**Product**
An unmanned reconnaissance aeroplane, propeller-driven, flown from ordinary runways. It watches large areas by camera and radar for a whole day without a crew on board.

**Who needs it**
Government operators who order single aircraft, each fitted out for one customer. Volume: 12 a year.

**Flight targets**
- Take-off mass 800 kg, including 142 kg of mission equipment and about 200 kg of fuel
- 14 h in the air at 170 km/h; ceiling 7,600 m
- Stall at or below 115 km/h at full mass
- Manoeuvre load 4 g, with a factor of 1.5 to failure
- Touchdown at 2 m/s sink
- After loss of engine or control it must come down slowly, at full mass

**Size and handling**
- Span up to 8.6 m, length up to 8 m
- Comes apart for road transport; no piece longer than 5 m
- Propeller at least 100 mm off the runway at the worst position of the suspension
- Nothing else touches with all suspension fully compressed
- Parked and flown in rain

**Equipment it must carry**
- Camera turret: 420 mm across, 53 kg, six M8 screws on a 260 mm circle; needs a free view ahead and down
- Radar: 580 x 960 x 200 mm, 65 kg, six M8 screws in three rows, 420 mm across and 680 mm along; looks down and sideways
- Self-protection set: 24 kg
- Satellite link: steered dish of 460 mm with a free view of the sky
- Supply for all of it: 28 V

**The maker**
A light-aircraft metal workshop. It has no curing oven for large laminates, and its plastic printer takes parts up to 0.7 m.

The designer's answer:

**What the numbers ask for**

At full mass it weighs 7.85 kN. At 170 km/h (47 m/s) the dynamic pressure is 1,365 Pa. With a lift-to-drag ratio near 11, drag is about 710 N, so the engine gives 710 x 47 / 0.78 = 43 kW. Fuel burn is then about 12 kg/h as the aircraft lightens.

The ceiling sets the engine. At 7,600 m the air is 0.45 times as dense, so the same flight takes 43 / √0.45 = 64 kW, and an unblown engine of 117 kW has only about 44 kW left. I buy a turbocharged flat-four of 117 kW. At 2,280 rpm its propeller shaft carries 117,000 / 239 = 490 N m.

**Nose propeller, low wing, folding legs**

A rear propeller would free the nose for the turret. But 1.7 m behind the main wheels it sinks 0.30 m when the nose rises 10 degrees, and a 1.8 m propeller stands only 0.25 m off the ground here. The engine goes in the nose, and the turret hangs under the belly behind the nose wheel.

A high wing would put the main legs on the body. The radar pod takes 800 mm of its 1,140 mm width, so a low wing carries them, on a track of 2.1 m. Fixed legs would show about 0.17 m² to the air: 0.17 x 1,365 x 0.65 = 150 N, a fifth of the drag. They fold.

The dish sits on top under a hump of ABS, because aluminium would blind it.

**A shell of bonded sheet**

Large laminates need an oven that the shop lacks. Body skins are 1.0 mm and wing skins 0.8 mm 6061-T4, stretch-formed and bonded. Each must leave its die, so the wing splits at the leading edge, and a 0.6 mm strap inside closes the seam. The frames, and the ribs of wing, tailplane and fin, are pressed with flanges for the bond. Each flap, aileron and elevator half, and the rudder, is one 0.6 mm sheet rolled round its nose.

Hump and pod are vacuum-formed; the pod's sides have 3 degrees of draft. Small fairings and ducts are sintered PA12. A winglet is about 1 m long, too long for the printer, so it is three tenoned prints. The PA6 tanks are rotationally moulded, and the wing tank is alike fore and aft, so one mould serves both wings.

**Getting 4 g through a removable wing**

At 4 g each half lifts 15.7 kN, about 1.65 m out. The pins stand at 0.43 m, so the moment is 15.7 x 1.22 = 19 kN m. Two pins 110 mm apart turn that into 174 kN each.

The folded 2.5 mm spar can't take such a pin: 174,000 / (25 x 2.5) is 2,800 MPa of bearing pressure. A 12 mm plate of 7075-T6 therefore lies against the spar and ends in two lugs. Its net section at a pin is 2 x 22.5 x 12 = 540 mm², which gives 322 MPa at 4 g and 483 MPa at 6 g. The alloy yields near 460 and breaks near 540. Outboard the plate thins to two caps and ends at 2.13 m.

In the body, two 6 mm plates with a 12 mm spacer run from side to side. The 25 mm pins are 42CrMo4 in double shear, 177 MPa at 4 g. One M10 bolt holds each rear spar.

**Legs that lock without their motor**

A main wheel rises 95 mm on a trailing link. Stopping 2 m/s in that stroke at 70 per cent efficiency takes 3.1 g, or 12 kN a wheel. At full travel the wheel's lever is 152 mm and the strut's 78 mm, so the bought strut sees 23 kN of its 30.

The wheel stands 102 mm beside the leg, which twists the knee by 1.2 kN m. The heavier-loaded cheek of the knuckle carries about 27 kN, and the 20 mm knee pin bends by about 27 kN x 10 mm = 270 N m, or 340 MPa. Structural steel has no reserve there, so the pin is 42CrMo4. Its flange is screwed to the knuckle. The axle is 25 mm thick where it leaves the link, so 12 kN x 66 mm = 790 N m gives 520 MPa; 42CrMo4 holds that only when quenched and tempered.

The same offset pushes 14 kN into the folding stay. The stay's knee stands 4 mm past centre and rests on a stop pin, so the load presses it shut and the actuator feels none of it. To lift the leg, the actuator needs about 100 N m at the upper stay in the folded position (15 kg at 0.35 m, times the linkage's 1.96), against 240 rated.

The nose leg uses the same stay and actuator, and folds aft. A servo on the leg steers it.

**Surfaces and their drives**

One bought servo of 32 N m, 60 at peak, moves every surface except the flaps. One 7075 arm with three holes serves all of them.

- Ailerons: arm and horn are both 66 mm. At cruise they need 1,365 Pa x 0.31 m² x 0.265 m x 0.24 = 27 N m each.
- Elevator: 50 mm arm, 95 mm horn. Full up at 35 m/s needs 750 Pa x 0.92 m² x 0.40 m x 0.24 = 66 N m. The linkage gives 80 there.
- Rudder: 80 and 130 mm, so 52 N m rated and 97 at peak. At 35 m/s it needs 750 Pa x 0.53 m² x 0.41 m x 0.24 = 39 N m, but 97 at 55 m/s, which leaves no reserve.

The flaps hang from pivots 155 mm under the wing's middle surface and move aft as they drop. Each has its own self-locking screw actuator, so no shaft crosses the wing joint. But nothing in the model keeps the two in step: either a position sensor on each must stop both, or a sum must show that the ailerons can hold one flap down alone. The air load at 35 m/s is about 400 N at 0.2 m, or 80 N m, against 500 rated.

**Hanging engine, turret and radar**

Four mounts hold the engine on a welded frame of 20 x 2 mm steel tube. Each has a rubber cushion on either side of the frame's 8 mm ring, with a bolt through both, so the engine stays on if the rubber fails. Propeller torque adds 490 / 0.34 / 2 = 720 N to a mount. Four M10 screws lead the loads through a stainless firewall into the sills and keels.

The turret hangs from a 6 mm plate bolted under the keels. Its six screws go in from above, through holes in the floor. The radar hangs in two 3 mm webs that stand across the body, which keep it from swaying; flat strips would bend sideways. Eight M6 bolts hold the webs to the keels: at 4 g about 75 kg puts 370 N on each. The pod only covers the radar.

**Fuel, wires and the parachute**

The body tank holds about 150 litres and each wing tank 24: 198 litres, or 143 kg. Transfer pumps fill the body tank through float valves.

Two generators of 70 A feed the 28 V bus, which carries 125 A with everything on. Wing and tail lines part at plugs on the floor. The steering servo's lead hangs in one free loop, as slack for the folding leg.

A bought rocket parachute for 800 kg has six bridles. Four lie under taped perforations in the hump and tear out. Four nylon screws hold its hatch and shear.

**Order of work**

The cabin is bonded first, then the tail and the wings are built apart and joined to it. Nose gear, radar, floor, turret and equipment follow, then engine, propeller and covers. Hatches open on the flap drives, aileron servos, rudder servo and oil tank. The pod comes off with eight screws.

**Check against the brief**

- Take-off mass: missed. The estimate is 652 kg dry with payload but without cables, so 852 kg with 200 kg of fuel and 795 kg with full tanks. The cables will probably exceed the last 5 kg, and fuel must then come out. To carry 200 kg, the empty aeroplane must lose 52 kg and the weight of its cables; which pieces can be thinned has to be worked out, with their strength sums done afresh. Neither this nor the changes below are in the model that follows, and it can't be released until weight, body tank, dish, decks, nose strut, main axles and the drives of flaps and rudder are put right and the buyer has answered on the camera's view.
- Mission equipment of 142 kg: met, with turret 53, radar 65 and self-protection 24 kg.
- Camera's view: met downward; missed straight ahead, where it looks through the propeller's disc: from the ball's centre down to about 5 degrees below level, and from the top of the infrared pane, 117 mm higher, down to about 9. Is a free view from 9 degrees downward enough for the buyer? A clear one ahead would mean moving the engine.
- Radar's view: it looks out through the ABS pod, under the wing; to be tested.
- Dish's view: missed astern, where the aluminium decks shade it below about 30 degrees. The decks must be formed in ABS like the hump. The dish must also stand about 100 mm higher, for which the hump has room, or the taller body tank would cover half of it ahead at 17 degrees and some of its rim up to about 50; what tank and metal tail still shade then has to be worked out.
- Fuel of 200 kg: missed, at 143 kg. The other 57 kg need 79 litres, so the body tank, 7.7 x 7.1 dm inside, must grow about 145 mm taller under the hump; that also covers the 14 x 12 = 168 kg for the full flight.
- 14 h: missed, at about 12 h with full tanks, and less once fuel makes way for the cables. Sheet metal costs the mass that fuel needed, so the taller tank brings the 14 h only once the aeroplane is lighter. The unused 0.8 m of span comes after that, at the price of a heavier root.
- Ceiling: to be tested.
- Stall: about 102 km/h with 8.9 m² and a lift coefficient of 1.8; to be tested.
- 4 g and its factor: the lug's plain net section holds by hand calculation, with little left at 6 g; the stress peak at its hole and its fatigue life have to be worked out, and the whole wing is to be load-tested.
- 2 m/s touchdown: strut, knee pin and tempered axle hold by hand calculation; to be drop-tested. But the axle is drawn with a sharp shoulder beside the link and without its temper: it needs a fillet there and the temper in the parts list, and a fatigue sum.
- Slow descent: the parachute's rating fits; what its opening puts on the six bridles' fittings must still be calculated, and its release is to be tested.
- Span 7.8 m and length 7.14 m: met.
- Transport: length met, as the longest piece is the body at 4.18 m. Taking it apart is to be tested: the tail stays 2.54 m wide, and reaching the wing pins and lower tail bolts past the bonded floor has to be tried.
- Propeller: probably missed. About 120 mm is left when only the nose strut is compressed, but 14 mm of flattening in its tyre uses up the margin of 20, and a tyre 70 mm high over its rim gives about a third of that, 23 mm, at its rated load. The strut's stroke must be shortened by all that the tyre gives beyond 14 mm, at least 9; the leg's higher landing load has to be worked out.
- Other ground contact: to be tested. The turret keeps 56 mm with all struts compressed, before the tyres flatten; a burst tyre could ground it.
- Rain: the servos are sealed, and pod and filler drain; to be tested.
- 28 V: met with both generators running, at 125 of 140 A. If one fails, mission equipment must be switched off.
- 12 a year: not shown; the shop's hours and the cost of dies and moulds have to be reckoned.

No control surface has a balance weight. A flutter test must clear them before fast flight, and the rudder servo's lack of reserve at 55 m/s stays open: its linkage must be geared lower, or the rudder's throw limited there.

design.py (build123d, millimetres) builds the pieces and their assembly, and ends with product, the parts list, where each made piece names the folder of its shop programs. Part 1 of 8:

FILE: design.py
"""An unmanned reconnaissance aeroplane with a bonded aluminium airframe, a flat-four engine and a retracting tricycle gear.

The aeroplane's own axes: x toward the left wing, y aft from the spinner's tip, z up from the thrust line.
"""

import math
from bisect import bisect
from collections import defaultdict, namedtuple
from contextlib import contextmanager
from functools import cache
from types import SimpleNamespace

from build123d import *


# ---------------------------------------------------------------- sizes

SHEET, ALLOY, DURAL, NYLON = "aluminium 6061-T4", "aluminium 6061-T6", "aluminium 7075-T6", "PA12"
STEEL, CHROMOLY, STAINLESS = "structural steel S355", "alloy steel 42CrMo4", "stainless steel 304"
GREY, BLACK, PRIMER, ZINC = "#5c5e62 paint", "#17181a paint", "#9aa27c paint", "zinc steel"

# Sheet and joints
BODY_SKIN, WING_SKIN, FOIL = 1.0, 0.8, 0.6
BOND = 0.12  # epoxy line under a skin
BRACKET, FOOT = 3, 22  # gauge of the bent brackets, and the width of their riveted foot
RIVET_HOLE, HEAVY_RIVET = 4.1, 6
CLINCH_HOLE = 6.4  # self-clinching nut M5
INSERT = (7, 9.5)  # heat-set insert M5: outside and length
SEAM, KEEL_SEAM, CROWN_SEAM = 2, 2.6, 1.2  # between two skins, and from their edges to the centre line

# Standard parts, by their diameter
PITCH = {3: 0.5, 4: 0.7, 5: 0.8, 6: 1, 8: 1.25, 10: 1.5, 12: 1.75, 16: 2}
CLEARANCE = {3: 3.4, 4: 4.5, 5: 5.5, 6: 6.6, 8: 9, 10: 11}
CLINCH_SHANK = 0.75
SCREW_LENGTHS = {4: (10,), 5: (10, 25), 6: (20, 25, 55, 85), 8: (20, 30, 40, 90), 10: (25, 40, 110)}  # those that the shop keeps; all panels take the same screw
CAP_HEAD = {3: (5.5, 2.5), 4: (7, 3), 5: (8.5, 4), 6: (10, 5), 8: (13, 6), 10: (16, 8)}  # across, key
NUT = {4: (7, 3.2, 5), 5: (8, 4.7, 6.2), 6: (10, 5.2, 7), 8: (13, 6.8, 9.2), 10: (16, 8.4, 11.4), 16: (24, 14.8, 19.6)}  # flats, hexagon, height
WASHER = {16: (17, 30, 3)}  # bore, outside, thickness
BUSH = {6: (8, 12), 10: (12, 18), 12: (14, 20), 16: (18, 24), 20: (23, 30)}  # outside, flange
SHOULDER = {6: (5, 18, 10, 4.5, 3), 10: (8, 15, 16, 7, 5), 12: (10, 16, 18, 9, 6)}  # thread, its length, head across and high, key

# Body: station, half width, top, bottom, height of the widest line, fullness of the lower half
HULL_ROWS = [
    (386, 163, 165, -163, 0, 2.0), (480, 230, 181, -246, -5, 2.1), (600, 298, 198, -316, -11, 2.35), (900, 418, 236, -408, -22, 3.1),
    (1200, 487, 271, -454, -28, 3.8), (1430, 520, 305, -478, -30, 4.25), (1700, 544, 360, -499, -30, 4.85), (2000, 561, 414, -521, -30, 5.4),
    (2500, 572, 468, -550, -30, 6.0), (2980, 570, 486, -536, -30, 6.0), (3620, 533, 455, -480, -30, 5.4), (3950, 492, 402, -436, -30, 5.0),
    (4180, 455, 345, -408, -30, 4.7), (4480, 401, 289, -378, -30, 4.45), (4780, 347, 260, -348, -30, 4.2), (5730, 178, 183, -253, -30, 3.4),
    (6520, 38, 120, -166, -30, 3.0),
]
COWL_FRONT, COWL_JOINT, SIDE_JOINT, TAIL_JOINT, CONE_JOINT, CONE_END = 386, 1430, 3300, 4180, 5730, 6440
DECK_FRONT = (3340, 3950)  # the slanted seam behind the hump, at the waist and on the crown
HUMP_END, HUMP_WALL = 3990, 5
STEEP, SLOPING = (math.cos(math.radians(30)), 0, -0.5), (math.sqrt(0.5), 0, math.sqrt(0.5))  # the ways in which skins leave their dies
FIREWALL_Y, NOSE_FRAME_Y, AFT_FRAME_Y, CONE_FRAME_Y, JOINT_GAP = 1395, 1900, 3720, 4950, 20
FRAME_SHEET, FRAME_FLANGE, FRAME_WEB = 1.5, 22, 70
STERN_LAP, FLANGE_SHEET, BULKHEAD_FLANGES, BULKHEAD_WEB, BULKHEAD_TOPS = 30, 2, (60, 22), 22, (40, 30)  # a skin's lap on the stern frame; the flanges of the two tail bulkheads
FLANGE_BRIDGE = (-112, -88)
SILL_Z, SILL_T, SILL_WIDTH = -64, 4, 75
KEEL_X, KEEL_BOTTOM, KEEL_TOP, KEEL_FLANGE, KEEL_T = 250, -310, -205, 35, 2
FLOOR_T, FLOOR_HALF = 1.5, 420
FLOOR_Z = KEEL_TOP + FLOOR_T
ANGLE_BAYS, ANGLE_LEGS = ((3325, 3695), (3724, 4150)), (40, 112)  # the angles that tie the floor to the sides; down the skin and inboard
FLOOR_WAYS = [(40, 2010, 30), (-40, 2010, 30), (172, 3152, 84), (-172, 3152, 84), (290, 2205, 30), (190, 3400, 40)]  # cable ways: x, y, diameter
ROOT_PLUG_X, ROOT_PLUGS = 455, range(2336, 2482, 29)  # where a wing's cables and hoses part, on an ear of the floor
TAIL_PLUG_AT, TAIL_PLUGS = (185, 4085), (42, 92, 122)  # and the tail's, over the floor
FIREWALL_GLANDS, GLAND_D = [(320, -120), (-320, -120), (378, -120), (-378, -120)], 40
LINER_T, LINER_Z = 0.5, -211  # the fire-proof lining of the nose wheel's well
TONGUE_START, TONGUE_X, TONGUE_BOLTS, LONGERON_END, LONGERON_T = 4094, (388, 428), (4108, 4134, 4160), 4908, (4, 3)  # upper and lower longeron
CHUTE_HATCH, CHUTE_LAP, CHUTE_SCREWS, HATCH_GAP = (285, 1880), 35, (1500, 1800), 1  # half width and rear edge
TEAR_X, TEAR_BEND, TEAR_END, TRIM_BRIDLE_AT = (215, 375), (1800, 2400), 3130, (455, -358)  # the lines that the rear bridles leave by
TEAR_HOLE, TEAR_PITCH = 16, 24
BRIDLE_AT, STERN_HATCH = (452, -296), (6200, 6380, -140, -15)
WELL_HALF, WELL_FRONT, WELL_REAR = 112, 1030, 1885  # the nose wheel's slot
# Side inlet: station, lower and upper edge, depth of its ramp
INLET_ROWS = [(700, -243, -205, 3), (760, -255, -200, 12), (820, -273, -180, 25), (880, -295, -148, 42), (940, -316, -121, 58), (1000, -331, -112, 72), (1060, -338, -112, 80)]
INLET_LIP, INLET_WALL, INLET_FLANGE = (1022, 942), 3, 10  # the stations at which its lip meets the two edges
ROUND_INLET, EXHAUST_HOLE = (158, -172, 86), 120  # as seen from ahead
VENT_Z = -123
SIDE_VENT = ((1490, VENT_Z - 6), (1605, VENT_Z - 39), (1605, VENT_Z + 39), (1490, VENT_Z + 6))
BELLY_SCOOP = ((243, 1468), (312, 1468), (357, 1755), (245, 1755))  # its ramp starts on the firewall's flange
WHIP_Y, VANE_AT, VANE_LENGTH, STOP_SWITCH = 4576, (1500, -308), 87, (3520, -130)
BELLY_STRAP, BELLY_STRAPS = (110, 36), (2438, 2610)
CROWN_DOUBLER = (4500, 250, 16)  # a strip across the tail cone: its station, half length and width
OIL_HATCH, OIL_LEDGE, SIDE_HATCH = (130, 1200, 250, 1360), 18, (3660, 3780, -310, 55)
OIL_TANK_X = (OIL_HATCH[0] + OIL_HATCH[2]) / 2
WHEEL_WINDOW = (2524, 2940, -515, -322)  # behind the root fairing
CHIN_HALF, CHIN_TOP, CHIN_BOTTOM = 88, -180, -322
COWL_SCREW_Y, WAIST_SCREWS, WAIST_SCREW_Z = 1414, (520, 750, 980, 1210), 16
HUMP_SCREWS, HUMP_SCREW_Z, RAIL_LIP = range(1930, 3300, 325), 20, 23

# Aerofoils: place along the span, leading edge (y, z), chord, thickness, camber, incidence
WING_ROOT, WING_TIP = (600, 2110, -428, 1450, 225, 22, 1.8), (3580, 2256, -332, 950, 124, 14, 0.3)
TAIL_ROOT, TAIL_TIP = (0, 5904, 83, 1008, 76, 0, 0), (1240, 6080, 83, 720, 50, 0, 0)
FIN_ROOT, FIN_TIP = (130, 5770, 0, 1268, 95, 0, 0), (1126, 6572, 0, 553, 52, 0, 0)
# Winglet: share of its length, leading edge (x, y, z), chord, thickness, cant
WINGLET_ROWS = [(0, 3580.1, 2256, -332, 950, 124, 0), (0.2, 3680, 2365, -323, 840, 106, 14), (0.4, 3765, 2590, -285, 615, 77, 42),
                (0.6, 3825, 2785, -195, 430, 53, 70), (0.8, 3862, 2905, -78, 335, 42, 79), (1, 3885, 3020, 45, 250, 32, 81)]
WING_START, FAIRING_LAP, SKIN_END = 640, 15, 0.735  # the fixed skins end at this share of the chord
NOSE_SEAM, SKIN_PULL, SPAR_LEG = 1.6, 28, 14  # from a skin's edge to the leading edge; how far forward its die leans
FAIRING_RISE, FAIRING_CLIMB, FAIRING_KEEL = 50, 55, 425  # over the wing's back the fillet climbs so much further up the body
NOSE_LAP, TAIL_NOSE_LAP = 0.1, 0.12  # how far a leading edge's strap reaches, as the root of a share of the chord
WINGLET_CAP = (0.925, 0.928)  # the seam under its cap, in shares of its length
WINGLET_JOINTS = (0.5, 2700)
WINGLET_TONGUES, TONGUE_REACH, TONGUE_WALL = ((2335, 2500), (2560, 2690), (2710, 2890)), 24, 14  # they enter the wing ahead of its main spar and between its spars
HEEL_TENON, BLADE_TENON, TENON_WALL, TENON_PLAY, HEEL_TENON_AT = (70, 50, 35), (160, 34, 30), 4, 0.7, (3690, -312)  # width, height and length
LIGHT_SCREWS, SENSOR_SCREWS, SENSOR_DEPTH, UNIT_FLOOR = (-58, 58), (-37, 37), 16, 2
ROD_AERIAL_X, PITOT_X, TIP_SENSOR_X, TANK_VENT, TAIL_AERIAL_X = 2170, {"left": 2635, "right": 2548}, 3530, (2500, 0.2), 1045
SPAR_Y, SPAR_T, REAR_SPAR_SHARE, REAR_SPAR_T = 2543, 2.5, 0.7, 2  # aft faces of the webs
RIB_STATIONS, NOSE_RIB_STATIONS, GEAR_RIB_X = (1640, 2460, 3000, 3520), (665, 1400, 2100, 3090), 1272
RIB_SHEET, RIB_FLANGE, RIB_DRAFT = 1, 18, 1  # the skins are bonded on the ribs' flanges
LOOM_Y, LOOM_HOLE, SPAR_WAYS = 2440, 56, ((1335, 26), (1545, 24))  # the cable ways along the wing's nose and through its spar
FITTING_T, CARRY_T, WING_PIN_D, WING_PINS = 12, 6, 25, ((430, -365), (430, -475))
LUG_END, LUG_SIDE, FITTING_END, SPAR_CAPS = 48, 35, 2130, (26, 12)  # metal round a wing pin; the caps' depth where they start and end
FITTING_WINDOWS, CARRY_WINDOWS, CARRY_DOWEL_X = ((1520, 1700), (1720, 1900), (1920, 2080)), (-350, -170, 35, 215), 192
WING_GRIP = FITTING_T + 2 * (CARRY_T + 0.1) + FRAME_SHEET + 0.1
REAR_PIN, LUG_T, LUG_HALF, LUG_REACH, DOUBLER_T = (470, -440), 6, 52, 700, 4
RIB_T, DRAG_RIB_X, DRIVE_RIB_X, BEAM_START, BEAM_Z, BEAM_HALF, BEAM_WAY = 4, 1184, 1470, 1196, -402, 50, 1345  # the beam behind a main leg
BEAM_BOLTS = [(y, z) for y in (-60, -100) for z in (28, 92)]  # in a leg's axes
FLAP_HATCH, SERVO_HATCH, FIN_HATCH, HATCH_LAP = (1286, 2744, 1446, 3016), (2772, 2760, 2952, 2922), (235, 6372, 420, 6518), 16  # corners along span and chord
FILLER_D, WING_FILLER_X, FILLER_DROP, BODY_FILLER_Y = 48, 1965, 48, 2960
FLAP_SPAN, FLAP_BRACKETS, FLAP_GAP, FLAP_DROP, FLAP_DRIVE_X = (672, 2368), (735, 1530, 2335), 70, 155, 1440
FLAP_HORN_HALF, FLAP_HORN_REACH = 11.5, 105
FLAP_BRACKET_T, FLAP_BRACKET_DEPTH, FLAP_PIN_D, FLAP_PIN_TAIL, FLAP_SCREWS = 12, 32, 10, 24, (114, 145, 176)  # the screws stand so far over the pivot
AILERON_SPAN, AILERON_HORN_X, AILERON_LOCK_X, AILERON_HORN_DEPTH = (2395, 3556), 2748, 3303, 124
HINGE_GAP = 50  # from a rear spar to the hinge line
LAMP_SPAN, LAMP_END = (3115, 3410), 2335
TAIL_START, TAIL_SPAR_Y, TAIL_RIBS, ELEVATOR_Y, ELEVATOR_SPAN, JOINER, JOINER_AFT = 36, 6170, (300, 760), 6455, (75, 1228), 20, 25
RUDDER_FOOT, RUDDER_RAKE, RUDDER_LENGTH, RUDDER_SHOE = (6531, -150), 11.2, 1275, 28
ELEVATOR_FORMERS, RUDDER_FORMERS = (850, 550), (1000, 730, 240)  # along their hinges
TAIL_TIP_CAP, RUDDER_TOP, RUDDER_HORN_Y, BULLET_Y = 1270, 1163, 6608, 6384
FIN_FRONT, FIN_SPAR, FIN_ROOT_RIB, FIN_RIBS = 6082, ((165, 6225), (1095, 6673)), 150, (725, 1020)  # the ribs, along the rudder's hinge
FIN_SEAM, FIN_SPAR_LENGTH, FIN_NECK, FIN_FRONT_SPAR, COAX_WAY, AERIAL_NOSE = 18, 870, 400, (156, 420), 6213, 60  # the seam lies so far before the spar's web
RUDDER_SERVO_AT, STERN_SHELF_Z = 450, -102  # along the hinge, and the height of the shelf at the stern post's foot
DORSAL_ROWS = [(4790, 7, 268), (5280, 19, 322), (5776, 31, 380), (5930, 39, 428), (6080, 50, 530)]  # station, half width, ridge
DORSAL_JOINTS = (4790, 5280, 5776, 6080)

# Servo linkage
Linkage = namedtuple("Linkage", "servo arm horn")  # the servo's shaft from the hinge; the tail's horns are longer than their arms, and so gear their servos down
AILERON_LINK, ELEVATOR_LINK, RUDDER_LINK = Linkage((-200, 0), 66, 66), Linkage((-197, -79), 50, 95), Linkage((-196, -10), 80, 130)
ROD_CENTRES = 200
SERVO_TORQUE, SERVO_SCREWS = (32, 60), [(x, y) for x in (-14, 76) for y in (-14, 14)]  # rated and peak
SHAFT_SQUARE, PINCH_AT, PINCH_HALF = 12, 20, 9  # the servo's output, and the screw that clamps an arm on it
SERVO_CLEAT, BEAM_GAP = (48, 22, 37), 24  # its reach, half length and row of rivets; from a spar to the servo's beam
FLAG_REACH, BACKING_ROW, BACKING_LAP = 37, 13, 0.1  # from a hinge pin to its flag's screw; from a backing rib's web to its rivets, and its bond line
ARM_FACE, ARM_T, ROD_END_REACH, ROD_END_WIDTH = 9, 10, 30, 9
ACTUATOR_LENGTH, ACTUATOR_STROKE, ACTUATOR_EYE, CLEVIS = 320, 115, 15, 17

# Landing gear. A leg's own axes: x along its pivot, y the way that it folds, z up
MAIN_PIVOT, MAIN_DROP, MAIN_TRAIL, MAIN_OFFSET, MAIN_FOLD = (1152, 2662.2, -462), 450, 110, 102, 84
NOSE_PIVOT, NOSE_DROP, NOSE_FOLD = (0, 1080, -345), 657, 90
MAIN_TYRE, NOSE_TYRE = (320, 112, 150), (250, 88, 110)  # diameter, width, rim
MAIN_AXLE_D, NOSE_AXLE_D, KNEE_PIN_D = 25, 20, 20
LEG_D, STRUT_D, PISTON_D, TRUNNION_D = 50, 60, 50, 20
KNEE_Z, KNUCKLE_HALF, KNUCKLE_TOP, KNUCKLE_AFT = -345, 35, -255, 40.2
KNEE_RADIUS, KNEE_ROOF, KNEE_TRAVEL, NOSE_STROKE = 24, 30, 40, 90  # a main wheel rises 95
KNEE_FLANGE, KNEE_SCREWS = (14, 3), ((-10, 15), (10, 15))  # overhang and thickness of the knee pin's flange, and its screws from the pin's axis
SHOCK_TOP, SHOCK_EYE, SHOCK_PIN_D, SHOCK_FORK, SHOCK_CHEEK = (85, -95), (88, -18), 12, 47, 8  # its eye from the knee
HEAD_TOP, HEAD_BOTTOM, HEAD_HALF, HEAD_STEP = 22, -112, 32, 44
LINK_T, HEAD_REACH, BAY_PLATE = 8, 90, 111.2  # the side plate that carries the stay stands this far from the leg
BAY_REAR, PIN_FLOAT, DRAG_CLEAT_Z = 53.2, 0.2, 70
PIN_BOLTS = {"main": 30, "nose": 92, "foot": -72}  # where a cross bolt locks each pin in its head
STAY_FOOT, STAY_ROOT, STAY_KNEE, STAY_EAR = (8, -92), (288, 15), (150, -42), (248, 80)  # the knee stands 4 past the centre
UPPER_STAY_T, LOWER_STAY_T, STAY_BOSS_T, STAY_EYES = 6, 12, 12, (18, 22)  # radius at knee and root
STAY_PIN_D, STAY_ROOT_D, STAY_STOP_D, EAR_POST_D = 16, 20, 12, 14
STAY_KNEE_BORE = STAY_PIN_D - 0.03  # a press fit: between bay plate and actuator the knee's pin has no room for a head
ACTUATOR_TAIL, ACTUATOR_PLANE = (STAY_EAR[0] - ACTUATOR_LENGTH, STAY_EAR[1]), 68.2
DOOR_T, DOOR_OFFSET = 2, 14
DOOR_HINGE, DOOR_ANGLE, DOOR_LENGTH, DOOR_PIN, DOOR_LEG_PIN = (-58, -38), 23, 385, 196, (-14, -266)
NOSE_DOOR = ((-122, -145), (-142, -412))  # its top and bottom edge
FORK_HALF, FORK_TOP, FORK_ARM, FORK_NECK, FORK_CROWN, FORK_DEPTH, AXLE_STUB = 72, -452, 12, 28, 56, 44, (12, 94)  # the stubs take a tow bar

# Propeller and engine
PROP_Y, PROP_FLANGE_Y, PROP_PCD, PROP_SPIGOT = 320, 380, 101.6, 47  # flange as on Rotax 912 to 916
# Blade: radius, leading and trailing edge as seen from ahead, pitch, thickness
BLADE_ROWS = [(175, -17, 17, 52, 54), (230, -21, 19, 50, 46), (320, -46, 27, 40, 28), (440, -70, 31, 31, 19), (570, -80, 35, 25, 14),
              (700, -70, 39, 21, 10), (810, -46, 42, 18, 7), (900, -12, 43, 16, 4)]
BLADE_SHANK, PITCH_CRANK = 54, 18
SPINNER_ROWS = [(0, 0), (50, 40), (100, 70), (190, 117), (290, 151), (380, 163)]  # station, radius
SPINNER_WALL, SPINNER_SLOT, SPINNER_SCREW_Y, SPINNER_SCREWS = 3, 70, 365, [120 * k + a for k in range(3) for a in (30, 60, 90)]
ENGINE_REAR, RING_Y, ENGINE_PADS = 1000, 1040, ((170, 130), (170, -140))
BUFFER_D, BUFFER_T, BUFFER_PILOT, SLEEVE_D, SNUBBER_T = 60, 22, 32, 16, 4  # a rubber cushion on each side of the ring
RING_LEG, RING_CLEAT_Z = (BAY_PLATE + LINK_T + 4, 168, -302), -272  # the ring's legs beside the nose wheel's well
MOUNT_FEET, MOUNT_SPREAD, MOUNT_TUBE = ((482, SILL_Z + SILL_T / 2), (KEEL_X, (KEEL_TOP + KEEL_BOTTOM) / 2)), 32, (20, 2)
MOUNT_HALF, MOUNT_SEAT, MOUNT_BOLTS, SHACKLE_AT = 13, 2, (82, 106, 130, 154), 40
MOUNT_NODES = ((210, 166), (222, -125), (160, -193), (202, 86))  # where the four tubes of a side meet the ring
EXHAUST_START, EXHAUST_WAY, EXHAUST_D = (208, 860, -285), (0.39, 0.05, -0.92), 50
TAILPIPE_ROWS = [(5, 38, 29), (105, 37, 25), (200, 48, 17), (318, 65, 12.5)]  # from the turbine: half chord and half width inside; the chord grows as the pipe flattens
TAILPIPE_T, TAILPIPE_LIP, EXHAUST_SCREWS = 1, 6, [(x, y) for x in (-32, 32) for y in (-22, 22)]
RADIATOR_Y, RADIATOR, DIFFUSER_Y = 735, (360, 140, 44), 682
ENGINE_SWAY = 11  # the least room between the cowl and what moves with the engine
COOLER_AT, COOLER, COOLER_HEADER = (352, 1290, -267), (132, 154, 55), 44  # the middle of a side cooler's face; its core
AIR_LINE, AIR_BORE, FILTER_Y, BELLOWS = (152, -142), 64, (585, 623), 15  # the engine's air, on the right
FILTER_BOX, AIR_TRUNK = (107, -205, 217, -45), (100, -173, 197, -131, 835)  # corners in x and z, and where the trunk ends

# Payloads and equipment
TURRET_Y, TURRET_Z, TURRET_R, TURRET_CHEEK = 2160, -733, 210, 160
TURRET_HOOD, TURRET_SEAM = (270, 40, 165), 2  # the hood behind the ball: its reach, foot and top
TURRET_WINDOWS = ((68, 45, 72), (-85, 40, 40), (-88, -68, 48), (68, -108, 18))  # x, z, radius
TURRET_BOLTS = [(130 * math.cos(math.radians(a)), 130 * math.sin(math.radians(a))) for a in range(0, 360, 60)]
POD_ORIGIN, POD_TILT, POD_RIM, POD_CORNER = (0, 3395, -442), 6.4, (800, 1320), 110
POD_DEPTH, POD_DRAFT, POD_WALL, POD_EDGE = (305, 400), 3, 3.5, 70  # depth at the front and the rear
POD_FLARE, POD_SHOULDER, POD_WAIST, POD_BLEND = 40, (30, 54), (100, 190), 15  # both ends flare into the belly, from the waist up to the shoulder
POD_DRAINS, POD_DRAIN_D = (-560, 560), 8  # at its lowest places on the ground and in flight
TRAY_DROP, POD_SCREWS, RADAR_SCREW_X, RADAR_SCREWS = 72, (-420, -140, 140, 420), 210, (-340, 0, 340)
# Hanger: the row of the radar's screws in its foot, the rear and front edge of its ears from their bends, its lightening holes
HANGERS = {"Front hanger": (RADAR_SCREWS[0], (28, 84), 120), "Rear hanger": (RADAR_SCREWS[-1], (0, 27), 80)}
HANGER_BACK, HANGER_TOP, HANGER_HOLES, HANGER_BOLTS = 16, KEEL_BOTTOM - 4, (-140, 0, 140), (KEEL_BOTTOM + 25, KEEL_TOP - 25)  # its web stands so far behind the screws
MAGAZINE_Y, MAGAZINE = 3990, (216, 136)
SENSOR_PLACES = ((1730, -108, -1), (5088, -105, 1))  # station, height, looking ahead or aft
TANK_AT, TANK, TANK_PORT, TANK_DRAIN, PUMP_WAY = (0, 2690), (780, 720, 280), (300, -300), (178, 0), (335, 3222)
SUMP, SUMP_PAD, SENDER_X, SCUPPER_R, SCUPPER_DEPTH, BAY_DRAIN = (424, 200, 30), 3, 60, 35, 30, (330, 2650)  # the sump hangs between the keels
SENDER_WAY = (170, 2305, 14)  # in the floor
POST_T, POST_WIDTH, POST_PAD, POST_BOLTS, BAR_BOLT = 2, 58, 32, [(x, z) for x in (25, 115) for z in (-28, -80)], (30, 18)  # from the tank's face and the floor
WING_TANK, WING_TANK_X, TANK_WALL = (750, 330, 108), 2055, 3  # span, chord and height, and its middle
TANK_STRAPS, STRAP_WIDTH, STRAP_T, STRAP_BEND, STRAP_BOLT, GROOVE = (-345, -145, 235), 30, 2.5, 4, 64, 3  # the straps lie in grooves, so far from the tank's middle
CASE, POWER_BOX = (400, 210, 80), (220, 170, 80)
LID_T, LID_STEP, LID_BEVEL, LID_CORNER, HANDLE = 8, 6, 4, 42, (90, 32, 12)  # a handle's span, height and bend
CASE_AT, POWER_BOX_AT = (0, 2170), (0, 3170)
BOARD_T, FLIGHT_BOARD, POWER_BOARD = 1.6, (160, 100), (180, 130)
OUTLET_ROW, OUTLET_AT, OUTLET_PEGS = 15.5, (58, 3.7), ((-5.17, -6.02), (16.57, -6.02))  # pin 1 and the two pegs of a Molex Mega-Fit header
# Closed units on the floor: x, y, width, depth, height
UNITS = {"Parachute": (0, 1660, 500, 360, 280), "Battery": (300, 1945, 170, 130, 150), "Contactor": (0, 1910, 130, 80, 70), "Fuel pump": (335, 3130, 90, 110, 70),
         "Transfer pump": (335, 2290, 70, 50, 50), "Brake servo": (-325, 3330, 110, 150, 70), "Mission computer": (328, 3440, 120, 160, 60),
         "Satellite terminal": (0, 3450, 260, 240, 70), "Radio": (0, 3740, 320, 200, 120), "Protection processor": (0, 3990, 240, 180, 120)}

# ---------------------------------------------------------------- axes, curves and surfaces

X, Y, Z = Vector(1, 0, 0), Vector(0, 1, 0), Vector(0, 0, 1)
CUT = Mode.SUBTRACT


class Axes:
    """An origin and three directions. Mirrored axes are left-handed, and take the mirrored pieces."""

    def __init__(self, origin=(0, 0, 0), x=X, y=Y, z=Z):
        self.origin, self.x, self.y, self.z = (v if isinstance(v, Vector) else Vector(v) for v in (origin, x, y, z))

    def way(self, d):
        a, b, c = (*d, 0)[:3]
        return Vector(*(a * x + b * y + c * z for x, y, z in zip(self.x, self.y, self.z)))

    def point(self, p):
        return self.origin + self.way(p)

    def local(self, p):
        p = Vector(p) - self.origin
        return Vector(p.dot(self.x), p.dot(self.y), p.dot(self.z))

    def __mul__(self, other):
        if isinstance(other, Location):
            other = Plane(other)
        x, y, z = (other.x_dir, other.y_dir, other.z_dir) if isinstance(other, Plane) else (other.x, other.y, other.z)
        return Axes(self.point(other.origin), self.way(x), self.way(y), self.way(z))

    def inverse(self):
        zero = self.local((0, 0, 0))
        return Axes(zero, *(self.local(d) - zero for d in (X, Y, Z)))

    def mirrored(self, axis="x"):
        return Axes(self.origin, *(-d if name == axis else d for name, d in zip("xyz", (self.x, self.y, self.z))))

    @property
    def right_handed(self):
        return self.x.cross(self.y).dot(self.z) > 0

    @property
    def plane(self):
        return Plane(self.origin, x_dir=self.x, z_dir=self.z)


def facing(origin, z, x=None):
    """Axes at origin whose z is given, with x as near to the given one as it can be."""
    z = Vector(z).normalized()
    x = Vector(x) if x is not None else X if abs(z.X) < 0.9 else Y
    x = (x - z * x.dot(z)).normalized()
    return Axes(origin, x, z.cross(x), z)


def across(x=0):
    """Axes for a plate that stands across the span: its outline is drawn in y and z."""
    return Axes((x, 0, 0), Y, Z, X)


def athwart(y=0):
    """Axes for a plate that stands across the body: its outline is drawn in x and z."""
    return Axes((0, y, 0), X, Z, -Y)


def sin(degrees):
    return math.sin(math.radians(degrees))


def cos(degrees):
    return math.cos(math.radians(degrees))


def tan(degrees):
    return math.tan(math.radians(degrees))


def mix(a, b, share):
    return a + (b - a) * share


def steps(a, b, count):
    return [mix(a, b, k / (count - 1)) for k in range(count)]


def ramp(value, start, end):
    t = min(max((value - start) / (end - start), 0), 1)
    return t ** 3 * (10 - 15 * t + 6 * t * t)


def fair(rows):
    """A batten through the rows: gives the other columns at any value of the first."""
    xs = [row[0] for row in rows]
    hs = [b - a for a, b in zip(xs, xs[1:])]
    columns = []
    for vs in list(zip(*rows))[1:]:
        sweep = [(0, 0)]
        for i in range(1, len(hs)):
            pivot = 2 * (hs[i - 1] + hs[i]) - hs[i - 1] * sweep[-1][0]
            kink = (vs[i + 1] - vs[i]) / hs[i] - (vs[i] - vs[i - 1]) / hs[i - 1]
            sweep.append((hs[i] / pivot, (6 * kink - hs[i - 1] * sweep[-1][1]) / pivot))
        bends = [0]
        for c, d in reversed(sweep):
            bends.insert(0, d - c * bends[0])
        columns.append((vs, bends))

    def values(x):
        i = min(max(bisect(xs, x) - 1, 0), len(hs) - 1)
        b = (x - xs[i]) / hs[i]
        a = 1 - b
        return [a * v[i] + b * v[i + 1] + ((a ** 3 - a) * m[i] + (b ** 3 - b) * m[i + 1]) * hs[i] ** 2 / 6 for v, m in columns]

    return values


hull_row, winglet_row, dorsal_row, spinner_row, inlet_row, tailpipe_row = map(fair, (HULL_ROWS, WINGLET_ROWS, DORSAL_ROWS, SPINNER_ROWS, INLET_ROWS, TAILPIPE_ROWS))


def hull(y, angle):
    """The body's outside at a station: -90 is the keel, 0 the widest line on the left, 90 the crown."""
    half, top, bottom, mid, full = hull_row(y)
    power, high = (2, top - mid) if sin(angle) >= 0 else (full, mid - bottom)
    reach = (abs(cos(angle)) ** power + abs(sin(angle)) ** power) ** (-1 / power)
    return Vector(half * reach * cos(angle), y, mid + high * reach * sin(angle))


def level(y, z):
    """The angle at which the body's outside has that height."""
    _, top, bottom, mid, full = hull_row(y)
    power, rise = (2, min((z - mid) / (top - mid), 1)) if z >= mid else (full, max((z - mid) / (mid - bottom), -1))
    return math.degrees(math.atan2(rise, (1 - abs(rise) ** power) ** (1 / power)))


def flank(y, z):
    return hull(y, level(y, z))


def belly(x, y):
    half, _, bottom, mid, full = hull_row(y)
    return Vector(x, y, mid - (mid - bottom) * (1 - abs(x / half) ** full) ** (1 / full))


def crown(x, y):
    half, top, _, mid, _ = hull_row(y)
    return Vector(x, y, mid + (top - mid) * math.sqrt(max(1 - (x / half) ** 2, 0)))


def profile(u, thickness, camber):
    """Height of a NACA four-digit section at the share u * u of its chord; u is negative underneath. The trailing edge takes two skins."""
    s = u * u
    half = 5 * thickness * (0.2969 * abs(u) - 0.126 * s - 0.3516 * s ** 2 + 0.2843 * s ** 3 - 0.1036 * s ** 4) + (WING_SKIN + 0.05) * s
    return math.copysign(1, u) * half + 4 * camber * s * (1 - s)


def aerofoil(root, tip):
    """A straight-tapered surface between two sections."""

    def surface(x, u):
        a, b = (Vector(at, y + chord * u * u, z + profile(u, thick, camber) - chord * u * u * tan(lean)) for at, y, z, chord, thick, camber, lean in (root, tip))
        return mix(a, b, (x - root[0]) / (tip[0] - root[0]))

    return surface


wing, tailplane, fin = aerofoil(WING_ROOT, WING_TIP), aerofoil(TAIL_ROOT, TAIL_TIP), aerofoil(FIN_ROOT, FIN_TIP)


def chordwise(surface, x, y):
    """The u at which an aerofoil reaches the station y."""
    nose, tail = surface(x, 0).Y, surface(x, 1).Y
    return math.sqrt(max((y - nose) / (tail - nose), 0))


def over(surface, x, y, side):
    return surface(x, side * chordwise(surface, x, y))


def middle(x, share):
    return (wing(x, math.sqrt(share)) + wing(x, -math.sqrt(share))) / 2


def winglet(s, u, wall=0):
    """With a wall: the room inside."""
    x, y, z, chord, thick, cant = winglet_row(s)
    aft = mix(3 * wall, chord * (1 - 0.03 * wall), u * u)
    camber = 4 * WING_TIP[5] * (1 - s) ** 2 * aft / chord * (1 - aft / chord) - aft * tan(WING_TIP[6])
    return Vector(x, y + aft, z) + Vector(-sin(cant), 0, cos(cant)) * (profile(u, thick - 2.2 * wall, 0) + camber)


def tangents(surface, s, u, step=1e-4):
    return (surface(s + step, u) - surface(s - step, u)) / (2 * step), (surface(s, u + step) - surface(s, u - step)) / (2 * step)


def spot(surface, s, u):
    """Axes on a surface, with z outward."""
    along, around = tangents(surface, s, u)
    return facing(surface(s, u), along.cross(around), along)


def under(surface, s, u, depth):
    return spot(surface, s, u).point((0, 0, -depth)) if depth else surface(s, u)


def inset(surface, s, u, depth, axis, t=0):
    """The edge of a plate, t thick along axis, that stays depth under the surface."""
    at = spot(surface, s, u)
    lean = at.z.dot(axis)
    return at.origin - (at.z - axis * lean) * ((depth + abs(lean) * t / 2) / (1 - lean * lean))


def meet(surface, s, u, origin, way, depth=0):
    """Where a line meets the surface, or what lies depth under it, sought from (s, u)."""
    origin, way = Vector(origin), Vector(way)
    for _ in range(12):
        along, around = tangents(surface, s, u)
        miss, scale = origin - under(surface, s, u, depth), along.cross(around).dot(way)
        s, u = s + miss.cross(around).dot(way) / scale, u + along.cross(miss).dot(way) / scale
    return spot(surface, s, u) * Pos(0, 0, -depth)


def side_spot(y, z):
    return spot(hull, y, level(y, z))


def belly_spot(x, y):
    return side_spot(y, belly(x, y).Z)


def spline(points, closed=False):
    return Edge.make_spline(points, periodic=closed, parameters=list(range(len(points) + closed)))


def chain(*parts):
    """A closed wire through points and along curves, with straight lines between them."""
    parts = [p if isinstance(p, Edge) else Vector(p) for p in parts]
    ends = [(p @ 0, p @ 1) if isinstance(p, Edge) else (p, p) for p in parts]
    edges = []
    for part, (_, a), (b, _) in zip(parts, ends, ends[1:] + ends[:1]):
        edges += [part] if isinstance(part, Edge) else []
        edges += [Edge.make_line(a, b)] if (b - a).length > 1e-5 else []
    return Wire(edges)


def corner(before, at, after, radius):
    """The arc that rounds a corner, or the corner itself."""
    if not radius:
        return at
    a, b = (before - at).normalized(), (after - at).normalized()
    half = a.get_angle(b) / 2
    return Edge.make_three_point_arc(at + a * (radius / tan(half)), at + (a + b).normalized() * (radius / sin(half) - radius), at + b * (radius / tan(half)))


def outline(points):
    """A face from corners (x, y) or (x, y, radius)."""
    ps = [Vector(p[0], p[1]) for p in points]
    return Face(chain(*(corner(ps[k - 1], ps[k], ps[(k + 1) % len(ps)], p[2] if len(p) > 2 else 0) for k, p in enumerate(points))))


def both_sides(points):
    """The corners on the side of +x, and their mirror images."""
    return [*points, *((-p[0], *p[1:]) for p in reversed(points))]


def oblong(x0, y0, x1, y1, radius=0):
    return [(x0, y0, radius), (x1, y0, radius), (x1, y1, radius), (x0, y1, radius)]


def lobes(circles):
    """A face that wraps circles (x, y, radius), given against the clock; a negative radius is a hollow."""
    turns = [math.atan2(b[1] - a[1], b[0] - a[0]) - math.acos((a[2] - b[2]) / math.dist(a[:2], b[:2])) for a, b in zip(circles, [*circles[1:], circles[0]])]
    parts = []
    for (x, y, r), start, end in zip(circles, turns[-1:] + turns[:-1], turns):
        sweep = (end - start) % math.tau if r > 0 else -((start - end) % math.tau)
        arc = [Vector(x + r * math.cos(a), y + r * math.sin(a)) for a in (start, start + sweep / 2, start + sweep)]
        parts.append(Edge.make_three_point_arc(*arc) if r else arc[0])
    return Face(chain(*parts))


# ---------------------------------------------------------------- features, and the kinds of piece


def peg(a, b, d, mode=Mode.ADD):
    a, b = Vector(a), Vector(b)
    add(Solid.make_cylinder(d / 2, (b - a).length, Plane(a, z_dir=b - a)), mode=mode)


def pad(face, start, end, on=Axes(), mode=Mode.ADD):
    """Extrudes a face, or a list of corners, between two heights over the given axes."""
    face = face if isinstance(face, Face) else outline(face)
    add(Solid.extrude(on.plane.offset(start) * face, on.z * (end - start)), mode=mode)


def pierce(holes, reach=8):
    """Round holes (axes, diameter) through a sheet."""
    if holes:
        add([Solid.make_cylinder(d / 2, 2 * (reach + d / 4), at.plane.offset(-reach - d / 4)) for at, d in holes], mode=CUT)


def block(x0, y0, z0, x1, y1, z1, radius=0, mode=Mode.ADD):
    pad(oblong(x0, y0, x1, y1, radius), z0, z1, mode=mode)


def spin(section, on=Axes(), mode=Mode.ADD):
    """Revolves corners (radius, z) or (radius, z, rounding), or a face drawn so, about the z of the given axes."""
    face = section if isinstance(section, Face) else outline(section)
    add(on.plane * Solid.revolve(Plane.XZ * face, 360, Axis.Z), mode=mode)


def hexagon(flats):
    return [(flats / 2 / cos(30) * cos(a), flats / 2 / cos(30) * sin(a)) for a in range(0, 360, 60)]


def disc(x, y, d):
    return Face(Wire.make_circle(d / 2, Plane((x, y, 0))))


def grown(face, by):
    return Face(face.outer_wire().offset_2d(by))


def beyond(surface, ss, us, depth, way):
    """The room on one side of a patch of a surface: taken from a fairing, it leaves a seat that fits the skin."""
    return Solid.extrude(Shell.make_loft([Wire(spline([under(surface, s, u, depth) for u in us])) for s in ss]).face(), way)


def mirrored(piece):
    with BuildPart() as twin:
        add(piece)
        mirror(about=Plane.YZ, mode=Mode.REPLACE)
    return twin.part


def placed(piece, on):
    with BuildPart() as part:
        add(on.plane * piece)
    return part.part


def plate(shape, t, holes=(), windows=()):
    """A flat piece, half its thickness to each side of XY, with holes (x, y, diameter) and windows."""
    with BuildPart() as flat:
        pad(shape, -t / 2, t / 2)
        pierce([(Axes((x, y, 0)), d) for x, y, d in holes], t)
        for window in windows:
            pad(window, -t, t, mode=CUT)
    return flat.part


def turned(section):
    """A piece about Z from its half section: corners (radius, z) or (radius, z, rounding)."""
    with BuildPart() as round_piece:
        spin(section)
    return round_piece.part


def sleeve(outer, inner, length, edge=0.3):
    a, b = inner / 2, outer / 2
    return [(a + edge, 0), (b - edge, 0), (b, edge), (b, length - edge), (b - edge, length), (a + edge, length), (a, length - edge), (a, edge)]


# A stretch-formed skin: the part of a surface over ss and us, trimmed along the pull of its die.
# Each cut is (points on the skin, corner radius), or (points, None) for a smooth curve through them.
Panel = namedtuple("Panel", "surface ss us t pull holes cuts depth", defaults=((), (), 0))


def panel_faces(panel, ss, us):
    def inside(s, u):
        along, around = tangents(panel.surface, s, u)
        normal, pull = along.cross(around), Vector(panel.pull)
        slip = pull * (-panel.t * normal.length / normal.dot(pull) / normal.dot(normal))
        return under(panel.surface, s + slip.cross(around).dot(normal), u + along.cross(slip).dot(normal), panel.depth + panel.t)

    def outside(s, u):
        return under(panel.surface, s, u, panel.depth)

    return [Shell.make_loft([Wire(spline([side(s, u) for u in us])) for s in ss]).face() for side in (outside, inside)]


def cut_outline(cut, on):
    """A cut as it is seen along the z of the given axes."""
    points, radius = cut
    flat = [Vector(p.X, p.Y) for p in map(on.local, points)]
    if radius is None:
        return Face(Wire(spline(flat, True)))
    return outline([(p.X, p.Y, radius * ((p - flat[k - 1]).get_angle(flat[(k + 1) % len(flat)] - p) > 35)) for k, p in enumerate(flat)])


def skin(panel):
    outer, inner = panel_faces(panel, panel.ss, panel.us)
    die = facing(panel.surface(panel.ss[0], panel.us[0]), panel.pull)
    with BuildPart() as sheet:
        add(Solid(Shell([outer, inner, *(Face.make_surface_from_curves(a, b) for a, b in zip(outer.edges(), inner.edges()))])))
        for cut in panel.cuts:
            pad(cut_outline(cut, die), -1500, 1500, die, CUT)
        pierce(panel.holes)
    return sheet.part


# A folded sheet: a base on XY with holes (x, y, diameter), and flanges that fold up about its edges from a to b, the base on their left.
# A flange's corners and holes are given as (out from the bend, along it).
Fold = namedtuple("Fold", "t base flanges holes windows", defaults=((), ()))
Flange = namedtuple("Flange", "a b angle radius corners holes", defaults=((),))


def flange_axes(t, flange):
    """On the flange's outer face, where its bend ends: x out, y along, z into the metal."""
    a, along = Vector(flange.a), (Vector(flange.b) - Vector(flange.a)).normalized()
    out, turn = along.cross(Z), flange.angle
    inward = Z * cos(turn) - out * sin(turn)
    return Axes(a + (Z - inward) * (t + flange.radius), out * cos(turn) + Z * sin(turn), along, inward)


def lip(a, b, width, radius, angle=90, holes=(), rounding=0):
    """A flange with a plain, square leg."""
    length = math.dist(a, b)
    return Flange(a, b, angle, radius, [(0, 0), (width, 0, rounding), (width, length, rounding), (0, length)], holes)


def folded(fold):
    t = fold.t
    with BuildPart() as sheet:
        pad(fold.base, 0, t)
        for flange in fold.flanges:
            a, b = Vector(flange.a), Vector(flange.b)
            add(Solid.revolve(Face(chain(a, b, b + Z * t, a + Z * t)), flange.angle, Axis(a + Z * (t + flange.radius), a - b)))
            pad(flange.corners, 0, t, flange_axes(t, flange))
        for on, holes in [(Axes(), fold.holes), *((flange_axes(t, f), f.holes) for f in fold.flanges)]:
            if holes:
                add([Solid.make_cylinder(d / 2, t + 0.02, on.plane.offset(-0.01)).translate(on.way((x, y, 0))) for x, y, d in holes], mode=CUT)
        for window in fold.windows:
            pad(window, -0.01, t + 0.01, mode=CUT)
    return sheet.part


def foot(seat, a, b, t=BRACKET, width=FOOT, hole=RIVET_HOLE, count=2, bend=1.5):
    """The flange of a bracket that lies on a seat (axes whose z points at the bracket), from near a to near b."""
    radius, angle = bend * t, seat.z.get_angle(Z)
    out = -Vector(seat.z.X, seat.z.Y).normalized()
    a, b = (Vector(p) + out * ((Vector(p) - seat.origin).dot(seat.z) / sin(angle) - (radius + t) * tan(angle / 2)) for p in (a, b))
    length = (b - a).length
    edge = min(10, length / 4)
    places = steps(edge, length - edge, count) if count > 1 else [length / 2]
    return lip((a.X, a.Y), (b.X, b.Y), width, radius, angle, [(width / 2 + 1, v, hole) for v in places], 4)


def bracket(flange, corners, holes=(), t=BRACKET):
    """An angle bracket: the corners of its plate follow on from the foot's edge."""
    return Fold(t, [flange.a, flange.b, *corners], [flange], holes)


def eye(x, y, radius, start, end):
    """Two rounded corners that wrap an eye between two directions."""
    third = (end - start) / 4
    return [(x + radius / cos(third) * cos(a), y + radius / cos(third) * sin(a), radius * 0.95) for a in (start + third, end - third)]


def foot_spots(fold, at, index=0):
    """Where a bracket's fasteners pass through its seat."""
    flange = fold.flanges[index]
    return [at * flange_axes(fold.t, flange) * Pos(x, y) for x, y, _ in flange.holes]


def angle_cleat(length, t, d, count, lean=0):
    """An angle with a row of rivets in each leg, open by so many degrees more than square."""
    leg, half = 2.5 * d + 6, length / 2
    flange = foot(facing((0, 0, 0), (cos(lean), 0, sin(lean))), (0, half), (0, -half), t, leg, d + 0.1, count)
    reach, row = flange.a[0] + leg, [v - half for _, v, _ in flange.holes]
    return bracket(flange, [(reach, -half, 4), (reach, half, 4)], [(reach - leg / 2 + 1, y, d + 0.1) for y in row], t)


def pin_blank(d, shoulder, size, key):
    """A fitted pin under z = 0, with a threaded tail; its head is drilled for a hexagon socket."""
    r, tip, head, pitch = d / 2 - 0.015, -shoulder - pin_tail(size), d / 2 + 4.5, PITCH[size]
    return turned([(0, tip), (size / 2 - 0.7 * pitch, tip), (size / 2, tip + 0.7 * pitch), (size / 2, -shoulder), (r - 1, -shoulder), (r, 1 - shoulder), (r, 0),
                   (head, 0), (head, key - 1), (head - 1, key), (key / 2 + 0.1, key), (key / 2 + 0.1, 1), (0, 1)])


def pin_tail(size):
    return math.ceil(WASHER[size][2] + NUT[size][2] + 1.5 * PITCH[size])


def fitted_pin(d, shoulder, size, key):
    with BuildPart() as pin:
        add(pin_blank(d, shoulder, size, key))
        pad(hexagon(key), 3, key, mode=CUT)
    return pin.part


def headed_pin(d, length, rim=4, t=5):
    """A plain pin under z = 0; a bolt across it or screws through its head lock it."""
    r = d / 2 - 0.015
    return turned([(0, -length), (r - 0.5, -length), (r, 0.5 - length), (r, 0), (d / 2 + rim, 0), (d / 2 + rim, t - 0.5), (d / 2 + rim - 0.5, t), (0, t)])


def pin_thread(d, shoulder, size, key):
    return [thread(size, (0, 0, -shoulder), (0, 0, -shoulder - pin_tail(size)), True)]


def channel(t, radius, x0, x1, lower, upper, leg):
    """A tapered channel along x. lower and upper: the outside's y at both ends of the web, and how it slopes away from the web."""
    flanges = []
    for side, (h0, h1, slope) in ((-1, lower), (1, upper)):
        taper = math.degrees(math.atan2(h1 - h0, x1 - x0))
        angle = 90 - math.degrees(math.atan(side * slope * cos(taper)))
        back = side * (radius + t) * tan(angle / 2) / cos(taper)
        flanges.append(lip(*[(x0, h0 - back), (x1, h1 - back)][::-side], leg, radius, angle))
    return Fold(t, [flanges[0].a, flanges[0].b, flanges[1].a, flanges[1].b], flanges)

def spar(surface, web, x0, x1, t, leg, bend=1.5):
    """A channel on the given axes whose flanges lie a bond line under the skins of an aerofoil."""
    radius, sides = bend * t, []
    near, far = radius + t, radius + t + leg
    for side in (-1, 1):
        def height(x, z):
            p = web.point((x, 0, z))
            return web.local(meet(surface, p.X, side * web.y.Z * chordwise(surface, p.X, p.Y), p, web.y, WING_SKIN + BOND).origin).Y

        xs = steps(x0, x1, 7)
        slope = sum(height(x, far) - height(x, near) for x in (x0, x1)) / (2 * leg)
        room = [min(side * (height(x, z) - slope * z) for z in (near, far)) for x in xs]
        sag = max(mix(room[0], room[-1], k / 6) - h for k, h in enumerate(room))
        sides.append((side * (room[0] - sag), side * (room[-1] - sag), slope))
    return channel(t, radius, x0, x1, *sides, leg)


# A pressed rib: x runs aft, and z from its web's outer face toward the flanges. room(x, z, side, depth) is how far a flange reaches along y.
# The flanges stand from start to end; the tongue (length, step) runs on between the flanges of the spar behind. A hole is (x, diameter).
# lean: of the die's pull against z. rake: of the front edge, where it meets a raked spar.
Rib = namedtuple("Rib", "room start end t holes tongue windows lean rake", defaults=((), (0, 0), (), 0, 0))


def rib_axes(x, z=0):
    """For a rib at a place along the span, with its flanges toward the root."""
    return Axes((x, 0, z), Y, -Z, -X)


def skin_room(surface, on):
    def room(x, z, side, depth=0):
        p = on.point((x, 0, z))
        return on.local(meet(surface, p.X, side * on.y.Z * chordwise(surface, p.X, p.Y), p, on.y, WING_SKIN + BOND + depth).origin).Y

    return room


def rib_width(rib):
    """From the web's outer face to the flanges' edges, and the outer radius of their bends."""
    return RIB_FLANGE + rib.t, 2 * rib.t + 1


def rib_sections(rib, depth, extra=0):
    """Open C-shaped wires along a rib, depth inside its outer face, from a little ahead of it to a little behind."""
    (width, radius), wires = rib_width(rib), []
    for share in steps(0, 1, 14):
        x, ends = mix(rib.start - 3 - width * tan(rib.rake), rib.end + rib.tongue[0] + 3, share ** 1.6), []
        for side in (-1, 1):
            edge = rib.room(x, width, side, depth)
            opening = max(side * (edge - rib.room(x, 0, side, depth)) / width, tan(RIB_DRAFT + side * rib.lean))
            ends.append([Vector(x, edge + side * opening * (z - width), z) for z in (width + extra, depth)])
        (a, b), (d, c) = ends
        wires.append([a, corner(a, b, c, radius - depth), corner(b, c, d, radius - depth), d])
    return wires


def rib_holes(rib):
    return [(x, (rib.room(x, 0, -1) + rib.room(x, 0, 1)) / 2, d) for x, d in rib.holes]


def pressed_rib(rib):
    (width, radius), (tongue, step) = rib_width(rib), rib.tongue
    back = [[p.reversed() if isinstance(p, Edge) else p for p in parts[::-1]] for parts in rib_sections(rib, rib.t)]
    lower, upper = ([(x, rib.room(x, 0, side) - side * (radius + step)) for x in (rib.end, rib.end + tongue)] for side in (-1, 1))
    low, high = lower[0][1] - 100, upper[0][1] + 100
    with BuildPart() as sheet:
        add(Solid.make_loft([chain(*outer, *inner) for outer, inner in zip(rib_sections(rib, 0), back)]))
        pad([(rib.start - 20, low), (rib.end, low), *([*lower, *upper[::-1]] if tongue else []), (rib.end, high), (rib.start - 20, high)], -1, width + 1, mode=Mode.INTERSECT)
        split(bisect_by=Plane((rib.start, 0, 0), z_dir=(cos(rib.rake), 0, sin(rib.rake))))
        pierce([(Axes((x, y, 0)), d) for x, y, d in rib_holes(rib)], rib.t + 1)
        for window in rib.windows:
            pad(window, -1, rib.t + 1, mode=CUT)
    return sheet.part


class Wedge(namedtuple("Wedge", "length root tip slope nose")):
    """A control surface rolled from one sheet: x along the hinge, y aft, the chords measured from the hinge."""

    def chord(self, x):
        return mix(self.root, self.tip, x / self.length)

    def half(self, x, y):
        return FOIL + 0.05 + self.slope * (self.chord(x) - y)

    @property
    def web(self):
        return Axes((0, -self.nose, 0), X, -Z, Y)

    @property
    def underside(self):
        return facing((0, 0, -self.half(0, 0)), (self.slope * (self.tip - self.root) / self.length, -self.slope, 1)) * Rot(180, 0, 0)

    def sheet(self, trailing=None):
        """trailing: the corners (x, y) of each face behind the nose, from the root round to the tip."""
        h0, h1 = (self.half(x, -self.nose) for x in (0, self.length))
        fold = channel(FOIL, self.nose - FOIL, 0, self.length, (-h0, -h1, self.slope), (h0, h1, -self.slope), 1)
        trailing = trailing or [(0, self.root), (self.length, self.tip)]
        legs = []
        for side, flange in zip((1, -1), fold.flanges):
            on = self.web * flange_axes(FOIL, flange)
            corners = [on.local((x, y, side * self.half(x, y))) for x, y in trailing[::side]]
            legs.append(flange._replace(corners=[(0, 0), *((p.X, p.Y) for p in corners), flange.corners[-1]]))
        return fold._replace(flanges=legs)

    def rib(self, x, t, holes=(), windows=(), end=None):
        """A flat rib whose face toward the tip lies at x."""
        gap = FOIL + 0.08
        front, end = gap - self.nose, end or self.chord(x) - 1.5 / self.slope
        a, b = (self.half(x, y) - gap * math.hypot(1, self.slope) for y in (front, end))
        return plate([(front, -a, self.nose - gap), (end, -b), (end, b), (front, a, self.nose - gap)], t, holes, windows)

    def backing(self, x, end, start=3):
        """A channel rib from skin to skin, open toward the tip: a horn's rivets pass through its flange. It runs aft at least as far as two flanges have room."""
        end = max(end, round(self.chord(x) - 14 / self.slope))
        h0, h1 = (self.half(x, y) - (FOIL + BACKING_LAP) * math.hypot(1, self.slope) for y in (start, end))
        taper = self.slope * (self.tip - self.root) / self.length
        return channel(BRACKET, 1.5 * BRACKET, start, end, (-h0, -h1, -taper), (h0, h1, taper), 14)

    def former(self, x):
        """A pressed rib for the station x; it fits as far from the trailing edge wherever the chord is longer."""
        def room(y, z, side, depth=0):
            return side * (self.half(x - z, y) - (FOIL + BOND + depth) * math.hypot(1, self.slope))

        return Rib(room, 0, round(self.chord(x) - 6 / self.slope), FOIL, [(50, 24), (120, 18)])

    def closure(self, a, b, t):
        """A flat rib that closes a slanted end between two points (x, y)."""
        reach = math.dist(a, b)
        h0, h1 = (self.half(*p) - FOIL - 0.1 for p in (a, b))
        return plate([(0, -h0), (reach, -h1), (reach, h1), (0, h0)], t)


def closure_axes(a, b):
    along = (Vector(b) - Vector(a)).normalized()
    return Axes(a, along, Z, along.cross(Z))


# ---------------------------------------------------------------- the parts list, and the means to lay the pieces out

# On its wheels the aeroplane stands a little nose up.
MAIN_AXLE = Vector(MAIN_PIVOT) + (-MAIN_OFFSET, MAIN_TRAIL, -MAIN_DROP)
NOSE_AXLE = Vector(NOSE_PIVOT) - Z * NOSE_DROP
WHEELBASE = MAIN_AXLE - NOSE_AXLE
STANCE = math.degrees(math.atan2(WHEELBASE.Z, WHEELBASE.Y) - math.asin((MAIN_TYRE[0] - NOSE_TYRE[0]) / 2 / math.hypot(WHEELBASE.Y, WHEELBASE.Z)))
STAND = Axes((0, 0, NOSE_TYRE[0] / 2 + NOSE_AXLE.Y * sin(STANCE) - NOSE_AXLE.Z * cos(STANCE))) * Rot(-STANCE, 0, 0)
SIDES = {"left": Axes(), "right": Axes().mirrored()}

pieces, symmetry, bores = {}, {}, defaultdict(dict)
places, bodies = defaultdict(list), defaultdict(list)
joins, joints, stops, loops, drives, cables, order = ([] for _ in range(7))
bench = SimpleNamespace(axes=Axes(), body="airframe", steps=order)


def listed(entry, flip):
    """Enters a piece under its function's name. Its last features are the holes of the fasteners that the layout passes through it.
    flip: the axis along which the piece is symmetric, so that it serves on both sides."""

    def enter(build):
        stem = build.__name__.removeprefix("make_")
        name = stem.replace("_", " ").capitalize()
        pieces[name], symmetry[name] = dict(entry) if "bought" in entry else {"folder": stem, **entry}, flip

        @cache
        def make():
            with BuildPart() as piece:
                add(build())
                if bores[name]:
                    add([Solid.make_cylinder(d / 2, (b - a).length, Plane(a, z_dir=b - a)) for a, b, d in bores[name].values()], mode=CUT)
            return piece.part

        return make

    return enter


def made(material, finish, flip="x", **words):
    return listed({"material": material, "finish": finish, **words}, flip)


def bought(description, material, finish, grams, flip="x", **words):
    return listed({"bought": description, "material": material, "finish": finish, "grams": grams, **words}, flip)


def twin(build):
    """The mirror image of a left piece: a piece of its own, of the same material."""
    stem = build.__name__.removeprefix("make_")
    name = stem.replace("_", " ").capitalize()
    left = pieces[name.removesuffix("right") + "left"]
    pieces[name] = {**left, "folder": stem} if "folder" in left else dict(left)
    return cache(build)


def thread(d, start, end, male=False):
    return {"male": male, "d": d, "pitch": PITCH[d], "from": numbers(start), "to": numbers(end)}


def numbers(v, digits=3):
    return [round(c, digits) + 0.0 for c in Vector(v)]


def where(p):
    return numbers((STAND * bench.axes).point(p))


def whither(d):
    return numbers((STAND * bench.axes).way(Vector(d).normalized()), 6)


class Copy(str):
    """A copy's name; piece is its piece, and at its axes in the aeroplane."""


@contextmanager
def working(axes=Axes(), body=None):
    before = bench.axes, bench.body
    bench.axes, bench.body = bench.axes * axes, body or bench.body
    yield
    bench.axes, bench.body = before


def approach(way, travel):
    """How a piece comes to its place: from one way, or by a list of straight moves."""
    if isinstance(way, list) and len(way) == 1:
        return {"from": whither(way[0]), "travel": round(way[0].length, 1)}
    if isinstance(way, list):
        return {"path": [numbers((STAND * bench.axes).way(move)) for move in way]}
    return {"from": whither(way), "travel": travel} if way is not None else {}


@contextmanager
def aside(name, way, travel=300):
    """What is put inside this block is built apart, and then brought as one."""
    outer, bench.steps = bench.steps, []
    yield
    outer += [{"group": name, "steps": bench.steps}, {"put": ["@" + name], **approach(way, travel)}]
    bench.steps = outer


def put(name, at=Axes(), way=None, travel=300, body=None, **held):
    """Places a copy and gives it its step. Without a way it goes in with the piece before. held: glue, press or weld, and to what."""
    at = place = bench.axes * at
    stem = name
    if name + " left" in pieces:
        name += " left" if at.right_handed else " right"
        stem = name if name in symmetry else stem + " left"
    if not at.right_handed:
        place = at.mirrored(symmetry.get(name, "x"))
    places[name].append((STAND * place).plane.location)
    copy = Copy(f"{name}-{len(places[name])}")
    copy.piece, copy.at = stem, place if stem == name else at
    bodies[body or bench.body].append(copy)
    if way is None and bench.steps:
        bench.steps[-1]["put"].append(copy)
    else:
        bench.steps.append({"put": [copy], **approach(way, travel)})
    for how, others in held.items():
        join(copy, how, *([others] if isinstance(others, str) else others))
    return copy


def join(copy, how, *others):
    joins.extend([copy, other, how] for other in others)


def bore(copy, at, d, top, bottom, tap=0):
    """A hole in a copy's piece along the z of the given axes. tap: how deep it is threaded from the top."""
    at = copy.at.inverse() * bench.axes * at
    a, b = at.point((0, 0, top)), at.point((0, 0, bottom))
    known = bores[copy.piece]
    if not any(abs(d - e) < 1e-6 and ((a + b - p - q) / 2).length < 0.5 for p, q, e in known.values()):
        known[len(known)] = a, b, d
        if tap:
            pieces[copy.piece].setdefault("threads", []).append(thread(d, a, a + (b - a).normalized() * tap))


def standard(name, bought_as, **words):
    pieces.setdefault(name, {"bought": bought_as, **words})
    return name


def stock_length(d, least):
    return next(length for length in SCREW_LENGTHS[d] if length >= least - 1e-6)


def pass_through(at, d, grip, copies):
    for copy in copies:
        bore(copy, at, d, 1, -grip - 1)


def rivet(at, grip, *through, d=4):
    """at lies on the face under the head, with z outward; so for all fasteners."""
    pass_through(at, d + 0.1, grip, through)
    return put(standard(f"Rivet {d}x{grip:g}", f"RIVET {d}x{grip:g}"), at, at.z, max(20, grip + 6))


def cap_screw(at, d, length, route=()):
    """route: the further moves that lead out of a tight place."""
    return put(standard(f"Cap screw M{d}x{length}", f"ISO4762 M{d}x{length}"), at, [at.z * (length + 2), *route])


def nut(at, d, route=()):
    """at lies on the face that it bears on, with z outward."""
    return put(standard(f"Lock nut M{d}", f"ISO7040 M{d}"), at, [at.z * (2 * d + 4), *route])


def washer_and_nut(at, d):
    put(standard(f"Washer M{d}", f"ISO7089 M{d}"), at, at.z, 30)
    nut(at * Pos(0, 0, WASHER[d][2]), d)


def dowel(at, d, length, *hosts):
    """at lies on its outer end, with z outward."""
    return put(standard(f"Dowel {d}x{length}", f"ISO2338 {d}x{length}"), behind(at, 0), at.z, length + 10, press=hosts)


def behind(at, depth):
    return at * Pos(0, 0, -depth) * Rot(180, 0, 0)


def bolt(at, d, grip, *through, room=0, route=()):
    """room: how much further screw and nut come along their axis; route: the moves that lead both out of a tight place."""
    pass_through(at, CLEARANCE[d], grip, through)
    cap_screw(at, d, stock_length(d, grip + NUT[d][2] + PITCH[d]), [at.z * room] * bool(room) + list(route))
    nut(behind(at, grip), d, [at.z * -room] * bool(room) + list(route))


def screw(at, d, grip, into, *through, bite=None, route=()):
    """A cap screw in a tapped hole."""
    length = stock_length(d, grip + (bite or 1.5 * d))
    pass_through(at, CLEARANCE[d], grip, through)
    bore(into, at, d, -grip, -length - 2 * PITCH[d], length - grip + 2 * PITCH[d])
    return cap_screw(at, d, length, route)


def clinch(at, grip, host):
    """The self-clinching nut behind a later screw."""
    bore(host, at, CLINCH_HOLE, 1, -grip - 1)
    put("Clinch nut", behind(at, grip), -at.z, 10, press=host)
